Small hospital and practice laboratories still stain blood smears by hand. Results vary from person to person, and a technician is tied to the bench. They need an automated hematology slide stainer: a benchtop machine that takes smears on glass slides, applies stain, buffer and rinse, dries them and collects them unattended.

Slides follow ISO 8037: 75 to 76.2 × 25 to 26 × 1 to 1.2 mm. Reagents come in a carton 60 × 300 × 90 mm high, 1.3 kg, with three 400 mL bottles in a row that are pierced from above. The stain contains methanol. The outside is wiped with 70% ethanol. The room is at 15 to 30 °C, and mains is 100 to 240 V through an IEC 60320 C14 inlet. Spills must stay away from electrical parts. The machine may stand idle for two weeks and must then run again without tools or new parts.

The maker builds 1,000 a year. It assembles in house and buys from the usual instrument trade: casting, printing, machining, sheet metal, plastics and rubber, wire and tube work, plating, circuit boards and catalogue parts.

| Need | Target or limit |
|---|---|
| Throughput | at least 50 slides an hour |
| Slides loaded at once | at least 15 |
| Time in stain alone / with buffer | at least 1 min / 3.5 min |
| Dose of each liquid, set by the user | 0.2 to 0.5 mL a slide |
| Slides from one carton | at least 800 |
| Finished slides held, dry | at least 50 |
| Waste held | at least 1.2 L |
| Size, closed (width × depth × height) | 550 × 500 × 250 mm |
| Mass | 14 kg |
| Bench slope corrected, any direction | 5 mm per metre |
| Hand effort | 30 N; 0.4 N·m on a knob |

---

Sizes are in mm. The front is −x, the loading end −y, and z is measured from the bench.

**What the numbers ask for**

1. **Liquid is the tight limit.** 400 mL over 800 slides leaves 0.5 mL of each liquid a slide. I design for one slide a minute, so each dose has under a minute.

**Staining with half a millilitre**

2. **A thin film under a face-down slide.** A bath for four upright slides needs about 80 × 30 × 20, or 48 mL. A bottle gives eight fillings, so each would serve 100 slides while stain carries over into buffer. Instead the slide lies on two rails 0.2 above a flat land, and liquid rises through a hole and spreads by capillarity. The film under a slide is 48 × 25 × 0.2 = 0.24 mL. Rails and lands are one acetal platen, so the frame's accuracy doesn't affect the gap.

3. **Mixing and drainage.** Three staggered grooves mix buffer into the stain. A trough round the lands falls 4 over 207, about 1.1°, against a bench slope of 0.3°.

**Moving, spacing and tipping slides**

4. **Two opposed screws.** A carousel with ten places at 28 pitch would be about 242 across and would fit, but it needs a separate magazine, separator and ejector. Two spirals of opposite hand do all of this.
   - Their axes are 102 apart and their roots 25 in diameter, leaving 77 for slides of up to 76.2.
   - Grooves at 3.2 pitch with 1.2 flights leave 2.0 for an upright slide. Seventeen engraved lines mark the loading places.
   - One turn of 8 pushes the slide's foot up a ramp, and one of 31 gives it room to fall on its smear. Nine turns of 28 carry it flat, with 26.8 between flights.

5. **Length follows from time.** At one turn a minute, stain to buffer is 43/28 = 1.5 min, and buffer to the end of the land is 116/28 = 4.1 min. The front edge of a slide that is dosed at its middle is 12.5 ahead and gets 103.5/28 = 3.7 min.

6. **Drive.** A geared stepper turns two 48-tooth idlers and a 20-tooth pinion on each spiral. Three meshes between the spirals make them turn opposite ways. Timing marks set their phase. The motor stalls at 0.2 N·m, which at 28 pitch is 2π × 200/28 = 45 N before friction, but about 390 N in the 3.2 grooves.

**Dosing only where there is a slide**

7. **Wire fingers and one pulse a turn.** Each passing slide lifts a finger level with the stain hole, or ahead of the buffer and rinse holes. In a full batch the gap between slides is only about 3, so the finger stays up. A magnet in the rear spiral therefore tells the controller when to read each finger.

8. **Three roller pumps.** Gravity feed would put the bottles' base above the land at 134 and their tops above 224, with the piercing fittings still to fit under 250; flow would also fall as they empty. Syringes need valves and sliding seals in methanol. In a roller pump liquid touches only tube. A 1.6 bore on a 22.5 radius gives at most 2π × 22.5 × 2.0 = 0.28 mL a turn, so 0.5 mL takes about 11 s at 10 rpm. Four rollers and a 100° race keep one roller sealing. A dial per pump sets its running time.

9. **Freeing idle tubes.** A squeezed tube takes a set. One knob slides a bar 9.3 by an eccentric. Prongs on the bar lift all three pump arms about 8°, and the springs ride along. At its tightest place the race then stands 2.0 from the rollers, against 1.6 for two tube walls. A roller that stops there still squeezes the 3.2 tube.

**Keeping wet and live apart**

10. **Bands from front to back.** Track, tank and drawer are in front of a middle panel. Control board, blower and pump motors lie behind it under the pump deck, then the reagent well, then mains. The conveyor motor and the finger switches have to stay on the wet side. The shelf roofs the motor; the switches still need a splash cover. The well takes 82 of depth; at the end of the track it would make the width 472 + 82 = 554, over the limit.

11. **Spill paths.** The deck is a tray with 8 high side rims. Its rear lip drips into a pan under the carton. If a full bottle leaks, the level settles at about 42. A pan 40 deep would be full to the rim, so this one is 50 deep, which leaves 8. With 3° draft its rim is 72 wide and passes the 74 between the deck's rear lip and the well's back; at 4° it would have only 0.3 to spare. A load cell under the pan warns of a low pack.

12. **Frame and housing.** A frame mainly of 2 aluminium sheet carries track, pumps and supply, so these are assembled and wired before the housing goes on, and the chassis takes the earth leads. Tub and shell are PC-ABS V0 because mains is inside. Two screw feet and a rear pad give three-point support. The farthest foot is 391 from the pad and needs 2.0 of travel at 5 mm per metre; it has 2.5 each way.

**Making**

- **Tub, shell, edge band, drawer, tank:** injection moulded, with walls of 2.5 to 3 in the main and 1° draft; the tub needs side slides for its openings.
- **Gears, rotors, caps, arms, knobs:** injection moulded, with even walls.
- **Drip pan:** thermoformed, 3° draft. **Lid:** cut from PET sheet and bent warm.
- **Chassis, panels, deck, brackets:** laser cut and bent at a radius of one thickness. **End plates:** 4 thick, with drilled bores and threads.
- **Spirals:** turned from 6061 and anodised. **Platen:** milled, rails and lands in one set-up.
- **Rollers, bushes, spouts, feet:** turned. **Fingers and springs:** formed wire.
- **Bought:** motors, blower, load cell, switches, sensors, 12 V supply, fused inlet, hinges, hose, elbows and fasteners.

**Assembly**

1. Fit inlet, supply and load cell to the chassis.
2. Build the track on its shelf: duct, platen, drive plate with motor, spirals, then the free end plate. Build the middle panel with board, sensors and blower.
3. Set both on the chassis; fit and phase the gears.
4. Add well wall, pack well and tray, then the finished pump deck.
5. Fit elbows, fingers and platen tubes.
6. Bring the tub up from below. Plug in the shell while it is held clear, then screw it down.
7. Add hinges, drip pan, carton, cannulas, pump tubes, lid, tank and drawer.

**Check against the brief**

- Throughput: met, 60 an hour at 1 rpm against 50, if kept loaded.
- Loading: met, 17 marked places against 15.
- Staining times: met, 1.5 min against 1, and 3.7 min at the slide's front edge, or only just 3.5 from the end of a full dose, against 3.5.
- Slide sizes: met in length, with 0.8 to spare. In thickness: met, 1.2 in 2.0 grooves whose slant takes 0.6. In width the flights leave 0.8 along the axis, but their slant takes up about 0.7 of it at the ends of a thick slide; the widest slides are to be tested.
- Doses: flow is sufficient; accuracy to be tested. But 0.2 mL can't fill the 0.24 mL film: the land or the gap must shrink.
- Slides per carton: missed at the full 0.5 mL. Each cannula stops about 4 above the bottle's floor and leaves some 20 mL, and priming takes more; 800 slides need doses of about 0.45 mL or less. As 800 × 0.5 mL is the whole bottle, no change to the machine cures this; question to the buyer: may the 800 slides be counted at 0.45 mL?
- Fifty dry slides: the drawer's 0.6 L is ample by volume for their 0.12 L; piling and drying to be tested.
- Waste: not shown in use, though about 204 × 186 × 46 = 1.7 L to the brim. The full signal comes at about 1.25 L, the middle of the level sensor, but at its lower edge it would be 1.0 L. Its exact point is to be tested, and the sensor raised if that is under 1.2 L.
- Size: met, 472 × 450 × 210 within 550 × 500 × 250.
- Mass: met, 11 kg estimated against 14.
- Levelling: met, 2.5 against 2.0.
- Hand effort: met by calculation, about 24 N to open a pump arm fully and 0.25 N·m on the release knob, against 30 N and 0.4 N·m. Piercing a bottle and pushing on a tube are to be tested.
- Idle for two weeks: not shown. The arm must open further at its tight end; tube recovery and dried stain in the holes are to be tested. The lines must be primed again.
- Spills and ethanol: not met until the finger switches have a splash cover; both are then to be tested, the latter on PC-ABS round its screws. Methanol vapour near motors and switches is still to be worked out.
- Mains: met, the supply takes 100 to 240 V through a C14 inlet.
- Room: drying and doses to be tested at 15 and 30 °C.

**Weak spots: both must change**

- A full bottle's level is within about 1 of the platen land, so a freed tube has almost no margin against siphoning. The tray must sit lower or the platen higher.
- Guarding is missed: the lift-off cover over the track is still to be designed. The shell has its seat and magnets, but until it exists the spirals are open to fingers. It must get an opening over the loading places, so that slides can be added as the machine runs, and a switch that stops the conveyor motor when it is lifted off; slides under way then stain longer. Grooves 2.0 wide keep fingers out at the loading places, but their reach past the opening's edge has to be checked. The cover's shape over its seat and the switch's place and wiring are also to be worked out. Neither cover nor switch is in the model below yet, and the machine can't be released without both.

design.py (build123d, millimetres) builds the pieces and their assembly, and ends with product, the parts list, where each made piece names the folder of its shop programs. Its other words: bodies: what moves as one, the first standing still; joins: how the copies of a body hold; joints: a tree, each at 0 in the pose drawn; after: joints that move first; stops: copies that meet at the end of a range; loops: pins that close a linkage; couples: gears, screws, belts and cables; followers: pushed along until they touch; springs: their two ends; order: each copy with the way it comes from, and how far; show: about six seconds of the product at work; along: threaded on before the wire is fixed; pushed: stays until it is moved on; bends: pressed aside as the other moves; in_place: wound, tied or threaded where it sits; yearly: how many are made in a year; spec: the ratings, loads, sizes and flows of such a product; unit: two parts of one bought reducer or screw; harnesses: wires and cables with their ends, holds and runs, cut to length. Part 1 of 3:

FILE: design.py
"""Benchtop platen slide stainer. The front is -x; slides are loaded at -y and travel toward +y."""
from functools import cache
from math import acos, asin, atan2, cos, degrees, pi, radians, sin, sqrt, tan

from build123d import *


def polar(r, angle):
    return r * cos(radians(angle)), r * sin(radians(angle))


# Housing. A plan is (front, half width, rear, front corner radius, rear corner radius).
WALL, DRAFT = 3, 1
BOTTOM, CREASE, SEAM, APRON, ROOF = 18, 29, 105, 160, 215
LAP, REVEAL = 3, 0.6
FRONT_BOW, SIDE_BOW, WIDEST = 2300, 2800, 236
SEAM_PLAN, CREASE_PLAN = (0, 236, 445, 30, 14), (17, 218, 433, 26, 12)
TUB_LEVELS = [(BOTTOM, (28, 210, 425, 20, 9)), (26, (22, 215, 430, 23, 11)), (CREASE, CREASE_PLAN), (SEAM, SEAM_PLAN)]
# The two edges of the bevel: plan, side view (foot and head of the slope, two points of the crown), blend radii.
UPPER_EDGE = ((21, 214, 450, 8, 8), ((142, APRON), (174, 192), (305, 202), (452, 206)), (8, 28))
LOWER_EDGE = ((3, 233, 450, 27, 8), ((145, 142), (178, 175), (305, 184), (452, 188)), (25, 12))
BAND_DEPTH, BEVEL_DEPTH = 5, 8.8
BAY_FRONT, BAY_HALF, BAY_LIP = 66, 190, 4.5
BAR_FRONT, SEAT_HALF = 187, 183
LUGS, LUG_D = [(157, 181, 176), (177, -181, 189)], 15
BUTTON_AT, BUTTON_D, BUTTON_LONG = (224, -189, 195), 16, 20
LAMPS, LAMP_D, SLOPE_OUT = [(159, -201, 177), (151, -201, 169)], 5, (-1, 0, 1)
SHELL_SCREWS, SHELL_SEAT = [(193, 175), (193, -175)], 189
FEET, FOOT_D, FOOT_TOP = [(52, -188), (52, 188)], 37, 31.5
PAD = (395, 0)  # the third point that the machine stands on; a boss carries the chassis there
BUMPERS, BUMPER_H = [(PAD[0], -140), (PAD[0], 140)], 14  # clear of the bench, they catch a hand that leans on a rear corner
VENT_X, VENT_YS, VENT_W = (376, 412), [side * y for side in (-1, 1) for y in range(40, 120, 15)], 4  # the blower's intake, under the mains bay
TUB_SCREWS = [(70, -150), (230, -170), (230, 170), (290, 0), (405, -180), (405, 180)]

# Lid, measured from its hinge line
HINGE_X, HINGE_Z, HINGE_YS, HINGE_LONG = 444, 200, (-114, 114), 40
HINGE_SEAT, HINGE_HOLES, LEAF_HOLES, HINGE_INSET, LEAF_INSET = 193, (-15, 15), (-5, 5), 12, 9
LID_SCREWS = [(-LEAF_INSET, y + dy) for y in HINGE_YS for dy in LEAF_HOLES]
HINGE_SCREWS = [(HINGE_X - HINGE_INSET, y + dy) for y in HINGE_YS for dy in HINGE_HOLES]
LID_TILT, LID_T, LID_LIFT, LID_OPENS = 3, 3, 5, 99
LID_LONG, LID_STEP, LID_HALF, LID_NARROW, LID_TAB = 236, 145, 196, 171, 46

# Frame
T, BASE = 2, 36  # sheet thickness and the top of the chassis
PLATE_IN, PLATE_OUT = 196, 200
PANEL_X, SHELF, DECK = 202, 117, 160
WELL_FRONT, WELL_BACK, WELL_HALF, DECK_BACK, DECK_HALF, DECK_RIM = 304, 386, 188, 312, 175, 8
SILL_X, SILL_LONG, SILL_ANGLE = 44, 9, 35  # the ramp that leads tank and drawer onto the chassis
BACK_X = 420
SIDE_SCREWS, PANEL_SCREWS, SHELF_SCREWS = [(70, 50), (170, 50)], [(190, 72), (190, 112)], [(66, 106), (176, 106)]
DECK_SCREWS, WALL_SCREWS = [(-162, 170), (162, 170)], [(WELL_FRONT - 12, y) for y in (-125, 67)]
BRACKET_SCREWS, BRACKET_Y = [(163, 152), (163, 112)], 176
FLOOR_SCREWS = [(x, y) for x in (WELL_FRONT + 9, WELL_BACK - 9) for y in (-160, 160)]
PANEL_GROMMETS, GROMMET_D = [(-184, 171), (-110, 70)], 10
CLINCH_HOLE, POST_D, CLEAR = {3: 4.2, 4: 5.4}, {3: 4.2, 4: 7.1}, {3: 3.4, 4: 4.5}
SINK_D, PILOT_D, WASHER = 9, 2.3, 0.5
PRESS = 0.08  # interference in plastics

# Track. Slots and roots take the ISO 8037-1 slide.
SLIDE = (76, 25, 1)
TRACK_X, SPIRAL_GAP, AXIS_Z = 126, 102, 140
FRONT_X, REAR_X = TRACK_X - SPIRAL_GAP / 2, TRACK_X + SPIRAL_GAP / 2
ROOT_D, FINE_D, COARSE_D, FLIGHT = 25, 31, 34, 1.2
FINE_PITCH, FINE_TURNS = 3.2, 22
PITCHES = [8, 31] + 9 * [28]  # one turn pushes a slide's foot up the ramp, one gives it room to fall, the others carry it flat
KINK, KINK_ANGLE = 118, 50  # where the pitch opens
RISE = (KINK - 2, KINK)  # here the crest rises on a cone
INDEX_Y, INDEX_SEAT = 186, 10  # a magnet in the rear spiral marks each turn
TIMING_MARK = (11.5, 15)  # the spirals are in phase when the dots on their pinions face these lines
SHAFT_D, FLAT, CLIP_D = 6, 2.5, 4
BUSH_D, BUSH_BORE, BUSH_FLANGE, END_PLAY = 12, 8.1, 1.5, 0.3
LAND, GAP, LOADING, TROUGH = 134, 0.2, 127, (129.5, 125.5)  # the trough falls toward its drain
RAIL, RELIEF = LAND + GAP, LAND - 1  # only the rails touch a slide that lies on its smear
PLATEN_HALF, RAIL_W, LAND_HALF = 33, 2.5, 24
PLATEN_START, RAMP, TROUGH_Y, PLATEN_END, RAIL_END = -194, (-KINK - 6, -KINK + 6), (-88, 119), 136, 164
LANDS = [(-81.5, 92), (97, 107)]
MIXING_GROOVES = [(-19, -LAND_HALF, LAND_HALF), (-2, -LAND_HALF, 10), (16, -14, LAND_HALF)]  # y, from, to
ORIFICES, DRAIN, DRAIN_D = (-67, -24, 101), (105, 113), 8
PLATEN_SCREWS, PLATEN_SEAT = [(TRACK_X + dx, y) for y in (-183, 127) for dx in (-21, 21)], 124
GROOVE, LINE, LINE_HALF = (2, 1), (1, 0.2), 28  # width and depth
LOADING_LINES = [-KINK - FINE_PITCH * n - 2 for n in range(2, 19)]
SPOUT_D, SPOUT_IN, ORIFICE_D, DRAIN_BORE, DRAIN_LONG = 4, 7, 1.5, 6, 28
DUCT, DUCT_WALL, DUCT_X, DUCT_Y, DUCT_SCREWS = 15, 1.5, (57, PANEL_X), 143, (72, 178)
DUCT_Z, AIR_HOLES, AIR_HOLE_D = SHELF - T - DUCT / 2, [TRACK_X + 10 * n for n in range(-2, 3)], 7
AIR_Y, WEEP_X, WEEP_D = DUCT_Y - 2, 192, 4
BAFFLE_T, BAFFLE_SEAT, SEAT_Y, DAM, NOTCH = 0.8, 126, (TROUGH_Y[1] + RAIL_W, PLATEN_END - 2), 129, 6
SWITCH_YS, SWITCH_Z, SWITCH_FACE = (-70, -36, 77), 170.5, 178
SWITCH_HOLES, SPINDLE = [(5, 8.5), (-5, -8.5)], (3, -5)
SWITCH_SCREWS = [(y + dy, SWITCH_Z + dz) for y in SWITCH_YS for dy, dz in SWITCH_HOLES]
FINGER_D, FINGER_BEND, FINGER_X = 0.6, 3, TRACK_X + 27  # each finger hangs in the middle of the rear trough
FINGER_PATH = [(0, 0, 0), (FINGER_X - SWITCH_FACE, 0, 0), (FINGER_X - SWITCH_FACE, 0, LAND - 2.5 - SWITCH_Z - SPINDLE[1])]

# Gear train
PINION, IDLER, GEAR_W, HUB, GEAR_Y, BACKLASH = 20, 48, 6, 11, -201, 0.2
MESH = (PINION + IDLER) / 2
IDLER_Z = AXIS_Z - sqrt(MESH ** 2 - ((SPIRAL_GAP - IDLER) / 2) ** 2)
IDLERS = [(TRACK_X + IDLER / 2, IDLER_Z), (TRACK_X - IDLER / 2, IDLER_Z)]
DRIVE = (IDLERS[0][0], IDLER_Z - MESH)
MOTOR_D, MOTOR_LONG, MOTOR_HOLES, MOTOR_BOSS = 37, 52, (-15.5, 15.5), 12
STEPPER = (35, 46)  # can and overall length

# Pumps for stain, buffer and rinse. The places of arm and tube are taken from the rotor's axis.
PUMP_X, PUMP_YS = 252, (-108, -17, 74)
TUBE_D, TUBE_BORE, TUBE_Z = 3.2, 1.6, 170
BARB_D, BARB_BORE, BARB_LONG = 2, 1, 7.5
ROLLER_D, ROLLER_CIRCLE, ROLLER_H, PIN_D, PIN_FLOOR = 10, 18, 8.6, 3, 0.9
ROLLERS, ROLLER_BORE = [polar(ROLLER_CIRCLE, 90 * n) for n in range(4)], 3.2
RACE_R = ROLLER_CIRCLE + ROLLER_D / 2 + 1.1  # with the play of roller and pivot, the tube closes to 0.8 of two walls
WRAP, ARM_WALL, ARM_FLANGE, ARM_H, ARM_OPENS = (60, 160), 4, 11, 13.6, 11.5
ROTOR_Z, CAP_Z, CAP_D = 162.5, 174.5, 58
PIVOT, HANDLE_Y, SPRING_X, SPRING_Z = (-34, 6), 22, 36, 168.5
ARM_STOPS = [(PUMP_X + SPRING_X + 4, y + HANDLE_Y - POST_D[3] / 2) for y in PUMP_YS]
SPRING_LONG, SPRING_FREE, SPRING_D, SPRING_WIRE = 24, 35, 10, 1
SPRING_SEAT, PIVOT_BORE = HANDLE_Y + ARM_WALL - 0.4 + SPRING_LONG, 4.4
TONGUE = (SPRING_X - 2, SPRING_X + 2), (HANDLE_Y + 3, HANDLE_Y + 8), (SPRING_Z - DECK - 3, SPRING_Z - DECK + 3)  # locates the spring
OPEN_STOP = Vector(PIVOT) + (Vector(0, RACE_R + ARM_FLANGE + POST_D[3] / 2) - PIVOT).rotate(Axis.Z, ARM_OPENS)
OPEN_STOPS = [(PUMP_X + OPEN_STOP.X, y + OPEN_STOP.Y) for y in PUMP_YS]
NIPPLE_Y, BOTTLE_Y, CUFF_AT = -24, 17, 20
STEM = 8  # of a bulkhead elbow
ELBOW_X, DOWN_X, ELBOW_LONG, ELBOWS = PANEL_X - 10, PANEL_X - 4, 15, [(-20, 36, ORIFICES[0]), (-12, 40, -22), (205, 36, 4)]  # angle, straight of the tube, where it goes down
SLACK = [(118, -38), (76, -48)]  # the loop that lets a cannula be drawn out of its bottle
CANNULA, CANNULA_WALL, POINT = (-84, 14), 0.25, 60
RELEASE_AT, CAM_D, THROW, PAST_CENTRE = (253, 145), 22, 5, 10
CAM_AT, UNLOCKED = polar(THROW, 270 - PAST_CENTRE), 180 + 2 * PAST_CENTRE
STOP_R, STOP_LUG = 23, 7
KNOB_STOP = (RELEASE_AT[0] - STOP_R, RELEASE_AT[1])
PIVOTS = [(PUMP_X + PIVOT[0], y + PIVOT[1]) for y in PUMP_YS] + [RELEASE_AT]
BAR_T, BAR_X = 1.5, 302
GUIDES = [(BAR_X, -66), (BAR_X, 116)]
LIFTER_X, LIFTER_Y = 23.5, (-1.5, 4.5)  # a prong of the bar, clear of the rotor; locked, it stands 1.5 short of the arm's cuff web
PRIME_AT, LEVEL_AT = (278, -152), (232, -152)

# Board, sensors and supply
BOARD_X, BOARD_Z, BOARD = 210, 123, (260, 54, 1.6)
BOARD_HOLES = [(y, z) for y in (-125, 0, 125) for z in (-22, 8)]
BOARD_SCREWS = [(y, BOARD_Z + z) for y, z in BOARD_HOLES]
POT_X, POT_YS, POT_BUSH = 222, [y + 46 for y in PUMP_YS], 7
TICKS = [[Vector(POT_X, y) + polar(r, 27 * n) for r in (7.5, 10)] for y in POT_YS for n in range(-5, 6)]
BLOWER_HOLES = [(218, 77), (260, 114)]
CELL_X, CELL_HOLES, TRAY_Z, TRAY_T = 343.5, (20, 35), 52, 3
TRAY_STOPS, TRAY_PLAY = [(CELL_X + dx, y) for dx in (-14, 14) for y in (-70, 70)], 0.4  # set from below on a feeler gauge, to the cell's travel at its rated load
PAN, PAN_T, PAN_DRAFT = (63, 344, 50), 1.75, 3  # inside of the drip pan, which holds a whole bottle
PACK, PACK_Z = (60, 300, 90), TRAY_Z + TRAY_T + PAN_T
BOTTLE_LONG, BOTTLE_PITCH = 96, PACK[1] / 3  # a bottle's 400 mL stand below the lands, so that a freed tube doesn't siphon
PACK_TOP = PACK_Z + PACK[2]
INLET_AT, INLET_CUT, INLET_HOLES = (-140, 69), (48, 28), (-20, 20)
EARTH_STUDS, WELL_STUD = [(-70, 52), (-52, 52), (-120, 150)], (-50, 150)  # inlet, supply and pack well each have their own stud on the chassis
SUPPLY, SUPPLY_AT, SUPPLY_HOLES = (30, 99, 82), (30, 95), (-27.5, 27.5)
TIE_MOUNTS = [(402, 168), (283, 172), (275, 135), (CELL_X, -155), (280, -178), (270, -110)]
LOOM_MOUNTS = [(y, 177.5) for y in (-152, -100, 30)]
TANK_SENSOR_AT, LEVEL_SENSOR_AT, SENSOR_D, SENSOR_LONG = (40, 72), (0, 72), 12, 16

# Drawer and tank
DRAWER_Y, TANK_Y, FASCIA_TOP, DRAWER_TOP, TANK_TOP, PAN_WALL = (128, 194.5), (-84, 126.5), 100, 96, 85, 2.5
RIB_X, RIB_YS = (70, 180), (TANK_Y[0] - 0.8, (TANK_Y[1] + DRAWER_Y[0]) / 2)  # guide ribs
KEEPER_Y, KEEPER_Z, KEEPER_SCREWS = -10, TANK_TOP + T + 1, [(x, 0) for x in DUCT_SCREWS]


def barbed(d):
    """A shank that is pressed into a reamed hole of the platen: a barb, then the land that seals."""
    r = (d + PRESS) / 2
    return [(d / 2 - 0.3, -SPOUT_IN), (r, 1.5 - SPOUT_IN), (d / 2 - 0.2, 1.5 - SPOUT_IN), (d / 2 - 0.2, 3 - SPOUT_IN), (r, 3 - SPOUT_IN), (r, 0), (d / 2 + 1, 0), (d / 2 + 1, 2)]


# Turned outlines as (radius, height), from one end to the other
FOOT_OUTLINE = [(FOOT_D / 2 - 1, 0), (FOOT_D / 2, 1), (FOOT_D / 2, 4), (FOOT_D / 2 - 1, 5), (4, 7), (4, 9), (3.1, 9), (3.1, 12), (4, 12), (4, FOOT_TOP - 1), (3, FOOT_TOP)]
BUSH_OUTLINE = [(8, -BUSH_FLANGE), (8, 0), (BUSH_D / 2 + 0.03, 0), (BUSH_D / 2 + 0.03, 3.5), (BUSH_D / 2 - 0.3, 4)]
STUD_OUTLINE = [(2.7, -4), (3.02, -3.5), (3.02, 0), (5, 0), (5, 0.9), (2.95, 0.9), (2.95, 7.2), (CLIP_D / 2, 7.2), (CLIP_D / 2, 7.95), (2.95, 7.95), (2.95, 9.2), (2.65, 9.5)]
SPOUT_OUTLINE = [*barbed(SPOUT_D), (BARB_D / 2, 2), (BARB_D / 2, 1.4 + BARB_LONG), (0.8, 2 + BARB_LONG)]
DRAIN_OUTLINE = [*barbed(DRAIN_D), (DRAIN_D / 2, 2), (DRAIN_D / 2, DRAIN_LONG)]
BARB_OUTLINE = [(0.85, 0), (0.85, BARB_LONG - 3), (BARB_D / 2, BARB_LONG - 3), (0.75, BARB_LONG)]
ROLLER_OUTLINE = [(ROLLER_D / 2 - 0.3, 0), (ROLLER_D / 2, 0.3), (ROLLER_D / 2, ROLLER_H - 0.3), (ROLLER_D / 2 - 0.3, ROLLER_H)]
CUFF_OUTLINE = [(3.5, 0), (3.5, 3), (2.5, 4)]
GUARD_OUTLINE, GUARD_BORE = [(6, 0), (6, 2.5), (5.5, 3)], 2.05
SHOULDER = PLATE_IN - BUSH_FLANGE - END_PLAY  # the drive end takes the thrust
FREE_SHOULDER = SHOULDER - 0.7  # room for the scatter of the folded shelf
CLIP_AT = -GEAR_Y + HUB + 0.2
SPIRAL_OUTLINE = [(3.45, -201), (3.95, -200.5), (3.95, -FREE_SHOULDER), (ROOT_D / 2, -FREE_SHOULDER), (ROOT_D / 2, SHOULDER), (3.95, SHOULDER), (3.95, -GEAR_Y), (3, -GEAR_Y),
                  (3, CLIP_AT), (CLIP_D / 2, CLIP_AT), (CLIP_D / 2, CLIP_AT + 0.75), (3, CLIP_AT + 0.75), (3, 214.7), (2.7, 215)]
CREST_OUTLINE = [(COARSE_D / 2, KINK - sum(PITCHES) + 2), (COARSE_D / 2, RISE[0]), (FINE_D / 2, RISE[1]), (FINE_D / 2, KINK + FINE_TURNS * FINE_PITCH - 0.3)]

SUB, BELOW = Mode.SUBTRACT, (Align.CENTER, Align.CENTER, Align.MIN)


def at_x(x):
    return Plane.YZ.offset(x)


def at_y(y):
    return Plane.XZ.offset(-y)


def at_z(z):
    return Plane.XY.offset(z)


def lean(height, angle=DRAFT):
    return height * tan(radians(angle))


def sag(offset, radius):
    return radius - sqrt(radius ** 2 - offset ** 2)


def rect(u, v, radius=0):
    """A rectangle from u[0] to u[1] and from v[0] to v[1]."""
    with BuildSketch() as s:
        with Locations((sum(u) / 2, sum(v) / 2)):
            Rectangle(abs(u[1] - u[0]), abs(v[1] - v[0]))
        if radius:
            fillet(s.vertices(), radius)
    return s.sketch


def block(x, y, z, mode=Mode.ADD, radius=0, taper=0):
    """Feature: a block that runs from z[0] to z[1] and narrows by taper on its way."""
    extrude(at_z(z[0]) * rect(x, y, radius), z[1] - z[0], taper=taper, mode=mode)


def turned(outline, bore=0):
    with BuildPart() as p:
        with BuildSketch(Plane.XZ):
            Polygon((bore / 2, outline[0][1]), *outline, (bore / 2, outline[-1][1]), align=None)
        revolve(axis=Axis.Z)
    return p.part


def ring(d, bore, z0, z1):
    return turned([(d / 2, z0), (d / 2, z1)], bore)


def pegs(plane, points, d, height, taper=0, mode=Mode.ADD):
    """Feature: round bosses that stand on the plane and narrow by taper."""
    peg = turned([(d / 2, 0), (d / 2 - lean(abs(height), taper), height)])
    add([plane * Pos(*point) * peg for point in points], mode=mode)


def holes(plane, points, d, depth, taper=0):
    pegs(plane, points, d, depth, taper, SUB)


def engrave(plane, lines):
    with BuildSketch() as s:
        for start, end in lines:
            SlotCenterPoint((start + end) / 2, end, 0.15)
    extrude(plane * s.sketch, -0.3, mode=SUB)


def folded(plane, path, width, t=T, radius=None):
    """A strip of sheet along the middle line path, bent at an inside radius of one thickness."""
    points, inside = [Vector(point) for point in path], radius or t
    normals = [Vector(0, 0, 1).cross(b - a).normalized() for a, b in zip(points, points[1:])]
    mitres = [(a + b) * t / 2 / (1 + a.dot(b)) for a, b in zip(normals[:1] + normals, normals + normals[-1:])]
    right, left = [[point + mitre * side for point, mitre in zip(points, mitres)] for side in (-1, 1)]
    with BuildPart() as p:
        with BuildSketch(plane) as s:
            Polygon(*right, *left[::-1], align=None)
            for a, b, *bend in zip(normals, normals[1:], left[1:], right[1:]):
                for corner, r in zip(bend if a.cross(b).Z > 0 else bend[::-1], (inside, inside + t)):
                    fillet(s.vertices().sort_by_distance(corner)[0], r)
        extrude(amount=width, dir=plane.z_dir)
    return p.part


def rod(path, radius, d, bore=0):
    """Wire or hose along a path with bends of one radius."""
    with BuildPart() as p:
        with BuildLine() as line:
            FilletPolyline(*path, radius=radius)
        with BuildSketch(Plane(path[0], z_dir=Vector(path[1]) - Vector(path[0]))):
            Circle(d / 2)
            if bore:
                Circle(bore / 2, mode=SUB)
        sweep(path=line.wire())
    return p.part


# Housing

def corners(sizes):
    """Front and rear corner of a plan, before they are rounded."""
    front, half, rear = sizes[:3]
    x = front
    for _ in range(6):
        y = half - sag(x - WIDEST, SIDE_BOW)
        x = front + sag(y, FRONT_BOW)
    return (x, y), (rear, half - sag(rear - WIDEST, SIDE_BOW))


def plan(sizes, inset=0):
    """The housing from above: bowed front and sides, a straight back."""
    front, half, rear, front_r, rear_r = sizes[0] + inset, *(v - inset for v in sizes[1:])
    (x0, y0), (x1, y1) = corners((front, half, rear))
    with BuildSketch() as s:
        with BuildLine():
            ThreePointArc((x0, y0), (front, 0), (x0, -y0))
            ThreePointArc((x0, -y0), (WIDEST, -half), (x1, -y1))
            Line((x1, -y1), (x1, y1))
            ThreePointArc((x1, y1), (WIDEST, half), (x0, y0))
        make_face()
        fillet(s.vertices().sort_by(Axis.X)[:2], front_r)
        fillet(s.vertices().sort_by(Axis.X)[-2:], rear_r)
    return s.sketch


def walls(levels):
    """A ruled body through (z, plan, inset)."""
    with BuildPart() as p:
        loft([at_z(z) * plan(sizes, inset) for z, sizes, inset in levels], ruled=True)
    return p.part


def side_view(edge, inset=0):
    """The stepped top from the side: apron, slope and crown."""
    (foot, head, middle, end), (foot_r, head_r) = edge[1:]
    foot, head = [(x + lean(inset, 22.5), z - inset) for x, z in (foot, head)]
    middle, end = [(x, z - inset) for x, z in (middle, end)]
    with BuildSketch() as s:
        with BuildLine():
            Polyline(end, (end[0], 0), (-60, 0), (-60, foot[1]), foot, head)
            ThreePointArc(head, middle, end)
        make_face()
        for corner, radius in ((foot, foot_r + inset), (head, head_r - inset)):
            fillet(s.vertices().sort_by_distance((*corner, 0))[0], radius)
    return s.sketch


def under_top(inset):
    with BuildPart() as p:
        extrude(Plane.XZ * side_view(UPPER_EDGE, inset), 300, both=True)
    return p.part


@cache
def bevel_edge(edge):
    """Points on each stretch of one edge of the bevel, from the rear right round the front to the rear left."""
    def spots(curve, key):
        return sorted((curve @ (i / 6) for i in range(7)), key=key)

    bow, *rounds = plan(edge[0]).edges().sort_by(Axis.X)[:3]
    corner = spots(max(rounds, key=lambda e: e.center().Y), lambda p: p.Y)
    z = edge[1][0][1]
    top = [e for e in side_view(edge).edges().sort_by(Axis.X) if e.center().X > 100 and e.center().Y > SEAM + 30]
    rows = [[(p.X, p.Y) for p in spots(e, lambda p: p.X)] for e in top]
    rows.insert(0, [(corner[-1].X + (rows[0][0][0] - corner[-1].X) * i / 6, z) for i in range(7)])
    left = [[Vector(p.X, p.Y, z) for p in corner]] + [[Vector(x, edge[0][1] - sag(x - WIDEST, SIDE_BOW), h) for x, h in row] for row in rows]
    right = [[Vector(p.X, -p.Y, p.Z) for p in row[::-1]] for row in left[::-1]]
    return right + [[Vector(p.X, p.Y, z) for p in spots(bow, lambda p: p.Y)]] + left


def along_bevel(section):
    """A section carried round the bevel. Its points are (share of the way from the upper to the lower edge, height above the bevel)."""
    rails = [[Edge.make_spline([a + (b - a) * share + Vector(0, 0, rise) for a, b in zip(upper, lower)], parameters=list(range(7)))
              for upper, lower in zip(bevel_edge(UPPER_EDGE), bevel_edge(LOWER_EDGE))] for share, rise in section]
    skin = [Face.make_surface_from_curves(a, b) for one, other in zip(rails, rails[1:] + rails[:1]) for a, b in zip(one, other)]
    ends = [Face(Wire.make_polygon([rail[i] @ at for rail in rails])) for i, at in ((0, 0), (-1, 1))]
    return Solid(Shell(skin + ends)).fix()


LID_PLACE = Location((HINGE_X, 0, HINGE_Z), (0, -LID_TILT, 0))


def lid_outline(grow, back):
    half = [(back, LID_HALF + grow), (-LID_STEP - grow, LID_HALF + grow), (-LID_STEP - grow, LID_NARROW + grow), (-LID_LONG - grow, LID_NARROW + grow)]
    with BuildSketch() as s:
        Polygon(*half, *[(x, -y) for x, y in half[::-1]], align=None)
        fillet(s.vertices().group_by(Axis.X)[1], 6)
        fillet(s.vertices().group_by(Axis.X)[0], 2 + grow)
    return s.sketch


def shell_form(inset):
    """The upper shell as a solid body: its outside, or with an inset its inside."""
    low = SEAM + REVEAL - inset
    with BuildPart() as seat:  # the seat of the lift-off middle cover
        block((130, HINGE_X - LID_LONG + 1 + inset), (-BAY_HALF - inset, BAY_HALF + inset), (APRON - 10, ROOF), taper=-DRAFT)
        add(under_top(WALL + inset), mode=SUB)
    with BuildPart() as p:
        add(walls([(z, SEAM_PLAN, inset + lean(z - SEAM)) for z in (low, ROOF)]))
        add(under_top(inset), mode=Mode.INTERSECT)
        if inset:
            add(along_bevel([(-0.14, -BEVEL_DEPTH), (1.3, -BEVEL_DEPTH), (1.3, 60), (-0.2, 40)]), mode=SUB)
        else:
            add(along_bevel([(0, -BAND_DEPTH), (0.995, -BAND_DEPTH), (1, 0), (1.3, 3), (1.3, 60), (-0.03, 20)]), mode=SUB)
        add(seat.part, mode=SUB)
        extrude(LID_PLACE * Pos(0, 0, LID_LIFT - inset) * lid_outline(0.7 + inset, 20), 20, taper=-2, mode=SUB)
        block((BAR_FRONT - 9, 222), (-LID_TAB / 2 - 2 - inset, LID_TAB / 2 + 2 + inset), (SHELL_SEAT - 1 - inset, ROOF), SUB, taper=-5)  # finger scoop
        for y in HINGE_YS:
            half = HINGE_LONG / 2 + 1 + inset
            block((HINGE_X - 20 - inset, HINGE_X + 20), (y - half, y + half), (HINGE_SEAT - inset, ROOF), SUB, taper=-2)
        holes(at_z(BUTTON_AT[2] - inset), [BUTTON_AT[:2]], 22 + inset, 8, -20)
        holes(at_z(SHELL_SEAT - inset), SHELL_SCREWS, 8 + inset, 8, -5)
        for x, y, z in LUGS:
            pegs(at_z(z - inset), [(x, y)], LUG_D - 2 * inset, -25, -2)
    return p.part


@cache
def shell_outside():
    with BuildPart() as p:
        add(shell_form(0))
        with BuildSketch(at_z(APRON - 10)) as bay:
            add(rect((BAY_FRONT, 144), (-BAY_HALF - 0.3, BAY_HALF + 0.3), 2))
            add(rect((BAY_FRONT + 10, BAR_FRONT), (-SEAT_HALF, SEAT_HALF)))
            with Locations(*[lug[:2] for lug in LUGS]):
                Circle(LUG_D / 2 + 2, mode=SUB)
            add(rect((LUGS[1][0], BAR_FRONT), (-SEAT_HALF, LUGS[1][1] + LUG_D / 2 + 2)), mode=SUB)
        extrude(amount=50, taper=-DRAFT, mode=SUB)
        with BuildSketch(at_z(180)) as hatch:
            add(rect((214, WELL_BACK), (6 - LID_NARROW, LID_NARROW - 6)))
            add(rect((305, WELL_BACK), (-WELL_HALF, WELL_HALF)))
            fillet(hatch.vertices(), 4)
        extrude(amount=30, taper=-DRAFT, mode=SUB)
        holes(at_z(BUTTON_AT[2]), [BUTTON_AT[:2]], BUTTON_D + 0.3, -5)
        holes(at_z(SHELL_SEAT), SHELL_SCREWS, CLEAR[3], -5)
        holes(at_z(HINGE_SEAT), HINGE_SCREWS, CLEAR[3], -5)
        for x, y, z in LUGS:
            holes(at_z(z), [(x, y)], 6.1, -2)
    return p.part


@cache
def shell_room():
    with BuildPart() as p:
        add(shell_form(WALL))
        add(walls([(SEAM - 5, SEAM_PLAN, WALL / 2 - 0.2), (SEAM + LAP, SEAM_PLAN, WALL / 2)]))
        block((BAY_FRONT - 2.5, 136), (-BAY_HALF - 2.5, BAY_HALF + 2.5), (APRON - BAY_LIP, APRON), SUB, 3, -DRAFT)
    return p.part


def make_upper_shell():
    with BuildPart() as p:
        add(shell_outside())
        add(shell_room(), mode=SUB)
        for lamp in LAMPS:
            holes(Plane(lamp, z_dir=SLOPE_OUT).offset(1), [(0, 0)], LAMP_D, -WALL - 2)
    return p.part


def make_edge_band():
    with BuildPart() as p:
        add(along_bevel([(0.012, -BAND_DEPTH), (0.98, -BAND_DEPTH), (0.975, 0), (0.017, 0)]))
        add(walls([(z, SEAM_PLAN, lean(z - SEAM) + 0.1) for z in (SEAM, ROOF)]), mode=Mode.INTERSECT)
    return p.part


@cache
def tub_outside():
    with BuildPart() as p:
        add(walls([(z, sizes, 0) for z, sizes in TUB_LEVELS]))
        add(walls([(SEAM, SEAM_PLAN, WALL / 2 + 0.15), (SEAM + LAP, SEAM_PLAN, WALL / 2 + 0.25)]))
        holes(at_z(BASE - T - WALL), TUB_SCREWS + [PAD], 10, -15, -2)
        holes(at_z(BASE - T - WALL), TUB_SCREWS, CLEAR[4], 5)
        holes(at_z(BOTTOM), FEET, 9, 18)
        block((0, 52), (TANK_Y[0] + 4, FEET[1][1] - 14), (CREASE, BOTTOM - 1), SUB, 4, -2)  # room for the fingers that pull tank and drawer
        for y in VENT_YS:
            block(VENT_X, (y - VENT_W / 2, y + VENT_W / 2), (BOTTOM, BOTTOM + WALL + 1), SUB, 1.5, 3)
    return p.part


@cache
def tub_room():
    with BuildPart() as p:
        add(walls([(BOTTOM + WALL, TUB_LEVELS[0][1], 1.5), (CREASE - 1, TUB_LEVELS[1][1], 2.5), (CREASE + 2, CREASE_PLAN, WALL - 0.3),
                   (SEAM - 2, SEAM_PLAN, WALL + 0.4), (SEAM + LAP + 2, SEAM_PLAN, WALL + 0.2)]))
        holes(at_z(BASE - T), TUB_SCREWS + FEET + [PAD], 15, -14, -2)
        for y in RIB_YS:
            block(RIB_X, (y - 1, y + 1), (BASE + 6, BOTTOM), SUB, taper=-0.6)
    return p.part


def tub_windows():
    """The mouth for tank and drawer, and the window for the mains plug."""
    with BuildPart() as mouth:
        with BuildSketch(at_x(36)):
            add(rect((TANK_Y[0] - 0.3, DRAWER_Y[1] + 0.3), (BOTTOM - 2, FASCIA_TOP + 0.3)))
        extrude(amount=-90, taper=-DRAFT)
    with BuildPart() as window:
        with BuildSketch(at_x(BACK_X + 6)):
            with Locations(INLET_AT):
                RectangleRounded(INLET_CUT[0] + 8, INLET_CUT[1] + 22, 4)
        extrude(amount=70, taper=-DRAFT)
    return [mouth.part, window.part]


def make_tub():
    with BuildPart() as p:
        add(tub_outside())
        add([tub_room(), *tub_windows()], mode=SUB)
    return p.part


@cache
def pan_form(span, top, inset):
    """Drawer or tank as a solid body. Its front follows the tub's."""
    rim = ROOF / 2 if inset else FASCIA_TOP
    spread = lean(rim - FASCIA_TOP) - inset
    with BuildPart() as p:
        block((-10, PANEL_X + lean(rim - top) - inset), (span[0] - spread, span[1] + spread), (rim, BASE + inset), radius=6 - inset, taper=DRAFT)
        add(walls([(CREASE, CREASE_PLAN, inset), (SEAM, SEAM_PLAN, inset)]), mode=Mode.INTERSECT)
    return p.part


@cache
def pan_outside(span, top):
    narrow = lean(FASCIA_TOP - BASE)
    with BuildPart() as lip:  # the finger lip under the front
        add(walls([(CREASE, CREASE_PLAN, 0), (SEAM, SEAM_PLAN, 0)]))
        add(walls([(CREASE - 1, CREASE_PLAN, 2), (BASE + 1, CREASE_PLAN, 2.2)]), mode=SUB)
        block((-10, 60), (span[0] + narrow, span[1] - narrow), (BASE, CREASE - 1), Mode.INTERSECT, taper=DRAFT)
    with BuildPart() as p:
        add([pan_form(span, top, 0), lip.part])
    return p.part


@cache
def pan_room(span, top):
    with BuildPart() as p:
        add(pan_form(span, top, PAN_WALL))
        block((24, 300), (span[0] - 60, span[1] + 60), (top, SEAM), taper=-20)
    return p.part


def make_pan(span, top):
    with BuildPart() as p:
        add(pan_outside(span, top))
        add(pan_room(span, top), mode=SUB)
    return p.part


def make_slide_drawer():
    return make_pan(DRAWER_Y, DRAWER_TOP)


def make_waste_tank():
    return make_pan(TANK_Y, TANK_TOP)


def make_tank_top():
    with BuildPart() as p:
        with BuildSketch(at_z(TANK_TOP)):
            add(rect((24.5, PANEL_X - 0.3), (TANK_Y[0] + 0.5, TANK_Y[1] - 0.5), 5))
            add(rect((0, 40), (TANK_Y[0] + PAN_WALL + 0.3, TANK_Y[1] - PAN_WALL - 0.3)))
            add(plan(SEAM_PLAN, 7.1), mode=Mode.INTERSECT)
            add(rect((DRAIN[0] - 60, DRAIN[0] + 15), (DRAIN[1] - 20, TANK_Y[1] - 5), 6), mode=SUB)
        extrude(amount=T)
    return p.part


def make_lid():
    with BuildPart() as p:
        extrude(at_z(LID_LIFT) * lid_outline(0, -1), LID_T)
        block((-LID_LONG - 1, 10 - LID_LONG), (-LID_TAB / 2 - 1.5, LID_TAB / 2 + 1.5), (0, 10), SUB)
        knee = Vector(7 - LID_LONG, LID_LIFT + LID_T / 2)
        add(folded(at_y(LID_TAB / 2), [knee + (10, 0), knee, knee + polar(8, 165)], LID_TAB, LID_T))
        holes(at_z(LID_LIFT), LID_SCREWS, CLEAR[3], LID_T)
    return p.part


def make_hinge_base():
    with BuildPart() as p:
        block((-18, 6), (-HINGE_LONG / 2, HINGE_LONG / 2), (HINGE_SEAT - HINGE_Z, -4.5), radius=2)
        for y in (HINGE_LONG / 2, -10):
            pegs(at_y(y), [(0, 0)], 8, 10)
            block((-3.5, 3.5), (y - 10, y), (-4.5, 0))
        holes(at_z(-4.5), [(-HINGE_INSET, y) for y in HINGE_HOLES], CLEAR[3], -3)
    return p.part


def make_hinge_leaf():
    with BuildPart() as p:
        block((-18, 4), (-9.95, 9.95), (1, LID_LIFT))
        pegs(at_y(9.95), [(0, 0)], 7.8, 19.9)
        holes(at_z(0), [(-LEAF_INSET, y) for y in LEAF_HOLES], 3, LID_LIFT)
    return p.part


def make_levelling_foot():
    return turned(FOOT_OUTLINE)


# Frame

def make_chassis():
    low, side, back, top = BASE - T / 2, PLATE_OUT + T / 2, BACK_X + T / 2, HINGE_SEAT - WALL
    with BuildPart() as p:
        add(folded(at_x(48), [(-side, 58), (-side, low), (side, low), (side, 58)], 364))
        add(folded(at_y(194), [(400, low), (back, low), (back, top - T / 2), (HINGE_X - 5, top - T / 2)], 2 * 194))
        add(folded(at_y(FEET[1][1] - 12), [(60, low), (SILL_X, low), Vector(SILL_X, low) + polar(SILL_LONG, 180 + SILL_ANGLE)], FEET[1][1] - 12 - TANK_Y[0]))
        holes(at_z(BASE), TUB_SCREWS, CLINCH_HOLE[4], -T)
        holes(at_z(BASE), FLOOR_SCREWS, CLINCH_HOLE[3], -T)
        holes(at_z(BASE), [(CELL_X, -y) for y in CELL_HOLES], CLEAR[4], -T)
        holes(at_z(BASE), TRAY_STOPS, POST_D[3], -T)
        for y in RIB_YS:
            block((RIB_X[0] - 2, RIB_X[1] + 2), (y - 2, y + 2), (BASE, BASE - T), SUB, 1)
        for y in (PLATE_OUT + T, -PLATE_OUT):
            holes(at_y(y), SIDE_SCREWS, CLEAR[3], T)
        holes(at_z(top), HINGE_SCREWS, CLINCH_HOLE[3], -T)
        holes(at_x(BACK_X), [(SUPPLY_AT[0] + dy, SUPPLY_AT[1]) for dy in SUPPLY_HOLES], CLEAR[3], T)
        holes(at_x(BACK_X), EARTH_STUDS, 4, T)
        holes(at_x(BACK_X), [(INLET_AT[0], INLET_AT[1] + dz) for dz in INLET_HOLES], CLINCH_HOLE[3], T)
        with BuildSketch(at_x(BACK_X)):
            with Locations(INLET_AT):
                RectangleRounded(*INLET_CUT, 1)
        extrude(amount=T, mode=SUB)
    return p.part


def make_end_plate(drive=False):
    with BuildPart() as p:
        with BuildSketch():
            add(rect((56, PANEL_X - 3), (BASE + 3, AXIS_Z + 13), 3))
            with Locations((FRONT_X, AXIS_Z), (REAR_X, AXIS_Z)):
                Circle(BUSH_D / 2, mode=SUB)
            with Locations(*SIDE_SCREWS, *PANEL_SCREWS):
                Circle(3 / 2, mode=SUB)
            with Locations(*SHELF_SCREWS):
                Circle(CLEAR[3] / 2, mode=SUB)
            if drive:
                with Locations(*IDLERS):
                    Circle(SHAFT_D / 2, mode=SUB)
                with Locations(DRIVE):
                    Circle(MOTOR_BOSS / 2 + 0.2, mode=SUB)
                    with Locations(*[(dx, 0) for dx in MOTOR_HOLES]):
                        Circle(CLEAR[3] / 2, mode=SUB)
        extrude(amount=PLATE_OUT - PLATE_IN)
    return p.part


def make_drive_plate():
    with BuildPart() as p:
        add(make_end_plate(drive=True))
        engrave(at_z(PLATE_OUT - PLATE_IN), TIMING_LINES)
    return p.part


def make_shelf():
    top, end, rim = SHELF - T / 2, PLATE_IN - T / 2, SHELF - 17
    with BuildPart() as p:
        add(folded(at_x(56), [(-end, rim), (-end, top), (end, top), (end, rim)], 130))
        add(folded(at_y(190), [(51, rim), (51, top), (60, top)], 2 * 190))
        add(folded(at_y(130), [(180, top), (191, top), (191, rim)], 130 + 190))
        block((TRACK_X - 43, TRACK_X + 43), (PLATEN_END, 187), (SHELF, SHELF - T), SUB, 2)  # the slides fall through here
        block((DRIVE[0] - 15, DRIVE[0] + 15), (-PLATE_IN, T - PLATE_IN), (rim, rim + 5), SUB)  # clears the motor
        holes(at_z(SHELF), PLATEN_SCREWS, CLINCH_HOLE[3], -T)
        holes(at_z(SHELF), [DRAIN, *[(TRACK_X, y) for y in ORIFICES]], 12, -T)
        holes(at_z(SHELF), [(x, DUCT_Y) for x in DUCT_SCREWS] + KEEPER_SCREWS, CLEAR[3], -T)
        for y in (PLATE_IN, T - PLATE_IN):
            holes(at_y(y), SHELF_SCREWS, CLINCH_HOLE[3], T)
    return p.part


def make_tank_keeper():
    """Holds the back of a part-drawn tank down."""
    with BuildPart() as p:
        add(folded(at_x(56), [(6, SHELF - 1.5 * T), (KEEPER_Y, SHELF - 1.5 * T), (KEEPER_Y, KEEPER_Z)], 130))
        chamfer(p.edges().filter_by(Axis.Y).group_by(Axis.Z)[0].sort_by(Axis.X)[0], 6)
        holes(at_z(SHELF - T), KEEPER_SCREWS, CLINCH_HOLE[3], -T)
    return p.part


def make_middle_panel():
    middle, side, top = PANEL_X + T / 2, PLATE_OUT + T / 2, SHELL_SEAT - WALL
    with BuildPart() as p:
        block((PANEL_X, PANEL_X + T), (-PLATE_IN, PLATE_IN), (BASE, top - 6))
        block((PANEL_X, PANEL_X + T), (-160, 160), (BASE, top - 2))
        add(folded(at_z(62), [(183, -side), (middle, -side), (middle, side), (183, side)], 60))
        for x, y in SHELL_SCREWS:
            add(folded(at_y(y + 8), [(middle, top - 10), (middle, top - T / 2), (BAR_FRONT + 1, top - T / 2)], 16))
        holes(at_z(top), SHELL_SCREWS, CLINCH_HOLE[3], -T)
        for y in (PLATE_OUT + T, -PLATE_OUT):
            holes(at_y(y), PANEL_SCREWS, CLEAR[3], T)
        face = at_x(PANEL_X)
        holes(face, DECK_SCREWS + BRACKET_SCREWS, CLEAR[3], T)
        holes(face, SWITCH_SCREWS + BOARD_SCREWS, POST_D[3], T)
        holes(face, NIPPLES, 6.3, T)
        holes(face, PANEL_GROMMETS, GROMMET_D, T)
        holes(face, [TANK_SENSOR_AT, LEVEL_SENSOR_AT, (INDEX_Y, AXIS_Z)], SENSOR_D + 0.3, T)
        block((PANEL_X, PANEL_X + T), (DUCT_Y - 6, DUCT_Y + 6), (DUCT_Z - 3, DUCT_Z + 6), SUB)  # its sill is a weir between duct and blower
    return p.part


def make_pump_deck():
    """A tray with a rim at the front and sides. What is spilt on it runs over its rear lip into the drip pan."""
    top, front, back, side = DECK - T / 2, PANEL_X + 1.5 * T, DECK_BACK - T / 2, DECK_HALF - T / 2
    with BuildPart() as p:
        add(folded(at_y(DECK_HALF - 5), [(front, DECK + 17), (front, top), (back, top), (back, DECK - 11)], 2 * DECK_HALF - 10))
        add(folded(at_x(front + 4), [(-side, DECK + DECK_RIM), (-side, top), (side, top), (side, DECK + DECK_RIM)], back - front - 8))
        holes(at_x(PANEL_X + T), DECK_SCREWS, CLINCH_HOLE[3], T)
        holes(at_x(PANEL_X + T), NIPPLES, 6.8, T)
        face = at_z(DECK)
        holes(face, PUMPS, MOTOR_BOSS + 0.2, -T)
        holes(face, [(PUMP_X + dx, y) for y in PUMP_YS for dx in MOTOR_HOLES] + WALL_SCREWS, CLEAR[3], -T)
        holes(face, PIVOTS + ARM_STOPS + OPEN_STOPS + GUIDES + [KNOB_STOP], POST_D[3], -T)
        holes(face, POTS, POT_BUSH + 0.2, -T)
        engrave(face, TICKS)  # the divisions of the volume dials
        holes(face, [PRIME_AT], BUTTON_D + 0.3, -T)
    return p.part


def make_blower_bracket():
    foot, web = PANEL_X + 1.5 * T, BRACKET_Y - T / 2
    with BuildPart() as p:
        add(folded(at_z(70), [(foot, BRACKET_Y - 20), (foot, web), (266, web)], 52))
        block((PANEL_X + T, PANEL_X + 2 * T), (BRACKET_Y - 20, BRACKET_Y - 6), (70, DECK - 3))
        holes(at_x(PANEL_X + T), BRACKET_SCREWS, CLINCH_HOLE[3], T)
        holes(at_y(BRACKET_Y), BLOWER_HOLES, POST_D[3], T)
    return p.part


def make_well_wall():
    """Parts the pack well from the electronics and carries the deck."""
    wall, top, low = WELL_FRONT - T / 2, DECK - 1.5 * T, BASE + T / 2
    with BuildPart() as p:
        block((WELL_FRONT - T, WELL_FRONT), (-WELL_HALF - T, WELL_HALF + T), (BASE + 6, DECK - 8))
        add(folded(at_y(170), [(WELL_FRONT + 15, low), (wall, low), (wall, BASE + 20)], 2 * 170))
        for x, y in WALL_SCREWS:
            add(folded(at_y(y + 15), [(wall, DECK - 20), (wall, top), (x - 7, top)], 30))
        holes(at_z(BASE), FLOOR_SCREWS[:2], CLEAR[3], T)
        holes(at_z(DECK - T), WALL_SCREWS, CLINCH_HOLE[3], -T)
    return p.part


def make_pack_well():
    front, back, side = WELL_FRONT + 0.5, WELL_BACK + T / 2, WELL_HALF + T / 2
    with BuildPart() as p:
        add(folded(at_z(BASE + 6), [(front, -side), (back, -side), (back, side), (front, side)], 152))
        add(folded(at_y(180), [(WELL_BACK - 15, BASE + T / 2), (back, BASE + T / 2), (back, HINGE_Z - 2)], 2 * 180))
        holes(at_z(BASE), FLOOR_SCREWS[2:], CLEAR[3], T)
        holes(at_x(WELL_BACK), [WELL_STUD], 4, T)
    return p.part


def make_pack_tray():
    side, end, low, rim = PAN[0] / 2 + 4.5, PAN[1] / 2 + 5.5, TRAY_Z + TRAY_T / 2, TRAY_Z + 15
    with BuildPart() as p:
        add(folded(at_y(160), [(CELL_X - side, rim), (CELL_X - side, low), (CELL_X + side, low), (CELL_X + side, rim)], 2 * 160, TRAY_T))
        add(folded(at_x(CELL_X - 20), [(-end, rim), (-end, low), (end, low), (end, rim)], 2 * 20, TRAY_T))
        with Locations(*[(CELL_X, y, TRAY_Z + TRAY_T) for y in CELL_HOLES]):
            CounterSinkHole(CLEAR[4] / 2, SINK_D / 2, TRAY_T, 90)
    return p.part


def drip_pan_form(grow, top):
    """The inside of the drip pan as a solid body, or grown by its wall."""
    with BuildPart() as p:
        block(*[(-size / 2 - grow, size / 2 + grow) for size in PAN[:2]], (-grow, top), taper=-PAN_DRAFT)
        fillet(p.edges().sort_by(Axis.Z)[:8], 4 + grow)
    return p.part


def make_drip_pan():
    with BuildPart() as p:
        add(drip_pan_form(PAN_T, PAN[2]))
        add(drip_pan_form(0, PAN[2] + 1), mode=SUB)
    return p.part


# Track

def flight_at(turns):
    """Where the pushing face of a spiral's flight lies, so many turns past the point where the pitch opens."""
    return KINK - min(turns, 0) * FINE_PITCH - sum(pitch * min(max(turns - n, 0), 1) for n, pitch in enumerate(PITCHES))


def meshed(centre, teeth, phase, other, other_teeth):
    """The angle of a tooth of the gear at other that meshes with the gear at centre."""
    line = degrees(atan2(other[1] - centre[1], other[0] - centre[0]))
    return (line + 180 + (180 - (phase - line) * teeth) / other_teeth) % (360 / other_teeth)


IDLER_PHASES = [meshed((REAR_X, AXIS_Z), PINION, 0, IDLERS[0], IDLER)]
IDLER_PHASES.append(meshed(IDLERS[0], IDLER, IDLER_PHASES[0], IDLERS[1], IDLER))
DRIVE_PHASE = meshed(IDLERS[0], IDLER, IDLER_PHASES[0], DRIVE, PINION)
FRONT_PHASE = meshed(IDLERS[1], IDLER, IDLER_PHASES[1], (FRONT_X, AXIS_Z), PINION)
REAR_HELIX, FRONT_HELIX = (True, KINK_ANGLE), (False, 180 - KINK_ANGLE - FRONT_PHASE)  # left hand, angle from the flat
TIMING_LINES = [[Vector(x, AXIS_Z) + polar(r, phase) for r in TIMING_MARK] for x, phase in ((REAR_X, 0), (FRONT_X, FRONT_PHASE))]

def make_spiral(left_hand, angle):
    @cache
    def turn_of_flight(pitch, d):
        with BuildPart() as one:
            with BuildLine():
                Helix(pitch, pitch, ROOT_D / 2, lefthand=left_hand)
            with BuildSketch(Plane.XZ):
                add(rect((ROOT_D / 2 - 0.5, d / 2), (0, FLIGHT)))
            sweep(is_frenet=True)
        return one.part

    kinds = FINE_TURNS * [turn_of_flight(FINE_PITCH, FINE_D)] + [turn_of_flight(pitch, COARSE_D) for pitch in PITCHES]
    turns = [Pos(0, 0, flight_at(n)) * Rot(0, 0, angle) * kind for n, kind in enumerate(kinds, 1 - FINE_TURNS)]
    end, *_, start = [z for _, z in CREST_OUTLINE]
    turns[0] -= ring(40, 0, start, SHOULDER)
    turns[FINE_TURNS] -= ring(40, 0, RISE[0] - 2, SHOULDER) - turned([(COARSE_D - FINE_D / 2, RISE[0] - 2), *CREST_OUTLINE[2:]])
    turns[-1] -= ring(40, 0, -SHOULDER, end)
    with BuildPart() as p:
        add(turned(SPIRAL_OUTLINE))
        block((FLAT, 5), (-5, 5), (-GEAR_Y, 220), SUB)
        add(turns[::2])
        add(turns[1::2])
    return p.part


def make_rear_spiral():
    with BuildPart() as p:
        add(make_spiral(*REAR_HELIX))
        holes(at_x(INDEX_SEAT), [(0, -INDEX_Y)], 6.1, 3)
    return p.part


def make_front_spiral():
    return make_spiral(*FRONT_HELIX)


def make_bush():
    return turned(BUSH_OUTLINE, BUSH_BORE)


def make_idler_stud():
    return turned(STUD_OUTLINE)


def gear_outline(teeth):
    """Involute teeth of module 1 at 20 degrees."""
    base = teeth / 2 * cos(radians(20))

    def half_tooth(r):
        slant = acos(min(base / r, 1))
        return degrees((pi / 2 - BACKLASH / 2) / teeth + tan(radians(20)) - radians(20) - tan(slant) + slant)

    radii = teeth / 2 - 1.25, teeth / 2, teeth / 2 + 1
    with BuildSketch() as s:
        with BuildLine():
            for n in range(teeth):
                up, down, following = [[polar(r, k * 360 / teeth + side * half_tooth(r)) for r in radii] for k, side in ((n, -1), (n, 1), (n + 1, -1))]
                ThreePointArc(*up)
                Line(up[2], down[2])
                ThreePointArc(*down[::-1])
                Line(down[0], following[0])
        make_face()
    return s.sketch


def flatted(d, flat):
    with BuildSketch() as s:
        Circle(d / 2)
        add(rect((flat, d), (-d, d)), mode=SUB)
    return s.sketch


def shaft_seat():
    """Feature: the press seat on a flatted shaft. Its far end has draft."""
    seat = flatted(SHAFT_D - PRESS, FLAT)
    extrude(seat, GEAR_W, mode=SUB)
    extrude(at_z(GEAR_W) * seat, HUB - GEAR_W, taper=-0.5, mode=SUB)


def make_pinion():
    with BuildPart() as p:
        extrude(gear_outline(PINION), GEAR_W)
        pegs(at_z(GEAR_W), [(0, 0)], 10, HUB - GEAR_W, DRAFT)
        shaft_seat()
        add(ring(13.5, 10, GEAR_W - 3, GEAR_W), mode=SUB)
        holes(at_z(GEAR_W), [(8.2, 0)], 1.2, -0.4)  # the timing dot
    return p.part


def make_idler():
    with BuildPart() as p:
        extrude(gear_outline(IDLER), GEAR_W)
        Hole(SHAFT_D / 2 + 0.05)
        add(ring(40, 11, GEAR_W - 3, GEAR_W), mode=SUB)
    return p.part


def trough_floor(y):
    return TROUGH[0] + (TROUGH[1] - TROUGH[0]) * (y - TROUGH_Y[0]) / (TROUGH_Y[1] - TROUGH_Y[0])


def make_platen():
    inner, drain = PLATEN_HALF - RAIL_W, DRAIN[0] - TRACK_X
    with BuildPart() as p:
        with BuildSketch(Plane.YZ):  # the ramp trips the foot of an upright slide, which falls on its smear
            Polygon((PLATEN_START, SHELF), (RAIL_END, SHELF), (RAIL_END, RAIL), (RAMP[1], RAIL), (RAMP[0], LOADING), (PLATEN_START, LOADING), align=None)
        extrude(amount=PLATEN_HALF, both=True)
        block((-inner, inner), (RAMP[0], RAIL_END), (RELIEF, RAIL), SUB)
        block((-inner, inner), TROUGH_Y, (SHELF, RAIL), SUB, 3)
        with BuildSketch(Plane.YZ):  # the trough's floor
            Polygon((TROUGH_Y[0], SHELF), (TROUGH_Y[1], SHELF), (TROUGH_Y[1], TROUGH[1]), (TROUGH_Y[0], TROUGH[0]), align=None)
        extrude(amount=inner, both=True)
        for span in LANDS:
            block((-LAND_HALF, LAND_HALF), span, (SHELF, LAND))
        with BuildSketch(at_z(LAND)):
            for y, start, end in MIXING_GROOVES:
                with Locations(((start + end) / 2, y)):
                    SlotCenterToCenter(end - start, GROOVE[0])
        extrude(amount=-GROOVE[1], mode=SUB)
        block((-inner, inner), (SEAT_Y[0], RAIL_END + 10), (DAM, RAIL), SUB, 3)
        block((-inner, inner), SEAT_Y, (BAFFLE_SEAT, RAIL), SUB, 3)
        block((drain - NOTCH / 2, drain + NOTCH / 2), (DRAIN[1], SEAT_Y[1]), (BAFFLE_SEAT, RAIL), SUB)  # drains the baffle's seat into the trough
        block((-inner, inner), (PLATEN_END, RAIL_END + 10), (SHELF, RAIL), SUB, 5)
        with BuildSketch(at_z(LOADING)):  # the lines that slides are loaded by
            with Locations(*[(0, y) for y in LOADING_LINES]):
                SlotCenterToCenter(2 * LINE_HALF, LINE[0])
        extrude(amount=-LINE[1], mode=SUB)
        screws = [(x - TRACK_X, y) for x, y in PLATEN_SCREWS]
        holes(at_z(SHELF), screws, CLEAR[3], 20)
        holes(at_z(PLATEN_SEAT), screws[:2], 6.5, 10)
        holes(at_z(SHELF), [(0, y) for y in ORIFICES], SPOUT_D, SPOUT_IN + 0.4)
        holes(at_z(SHELF), [(0, y) for y in ORIFICES], SPOUT_D - 0.2, SPOUT_IN + 1)
        holes(at_z(SHELF), [(0, y) for y in ORIFICES], ORIFICE_D, 20)
        holes(at_z(SHELF), [(drain, DRAIN[1])], DRAIN_D, 20)
    return p.part


def make_spout():  # its spigot takes hose of 1.6 bore
    return turned(SPOUT_OUTLINE, BARB_BORE)


def make_drain_pipe():
    return turned(DRAIN_OUTLINE, DRAIN_BORE)


def make_air_baffle():
    """Roofs the air holes, turns the drying air along the slide, and leads the drops that it takes off back to the trough."""
    low, upright, eaves = BAFFLE_SEAT + BAFFLE_T / 2, SEAT_Y[1] - 1.2, AIR_Y + AIR_HOLE_D / 2 + 1
    with BuildPart() as p:
        add(folded(at_x(TRACK_X - 27), [(122, low), (upright, low), (upright, RELIEF - 1.5), (eaves, RELIEF - BAFFLE_T / 2)], 2 * 27, BAFFLE_T, 1.5))
        holes(at_z(BAFFLE_SEAT), PLATEN_SCREWS[2:], CLEAR[3], BAFFLE_T)
    return p.part
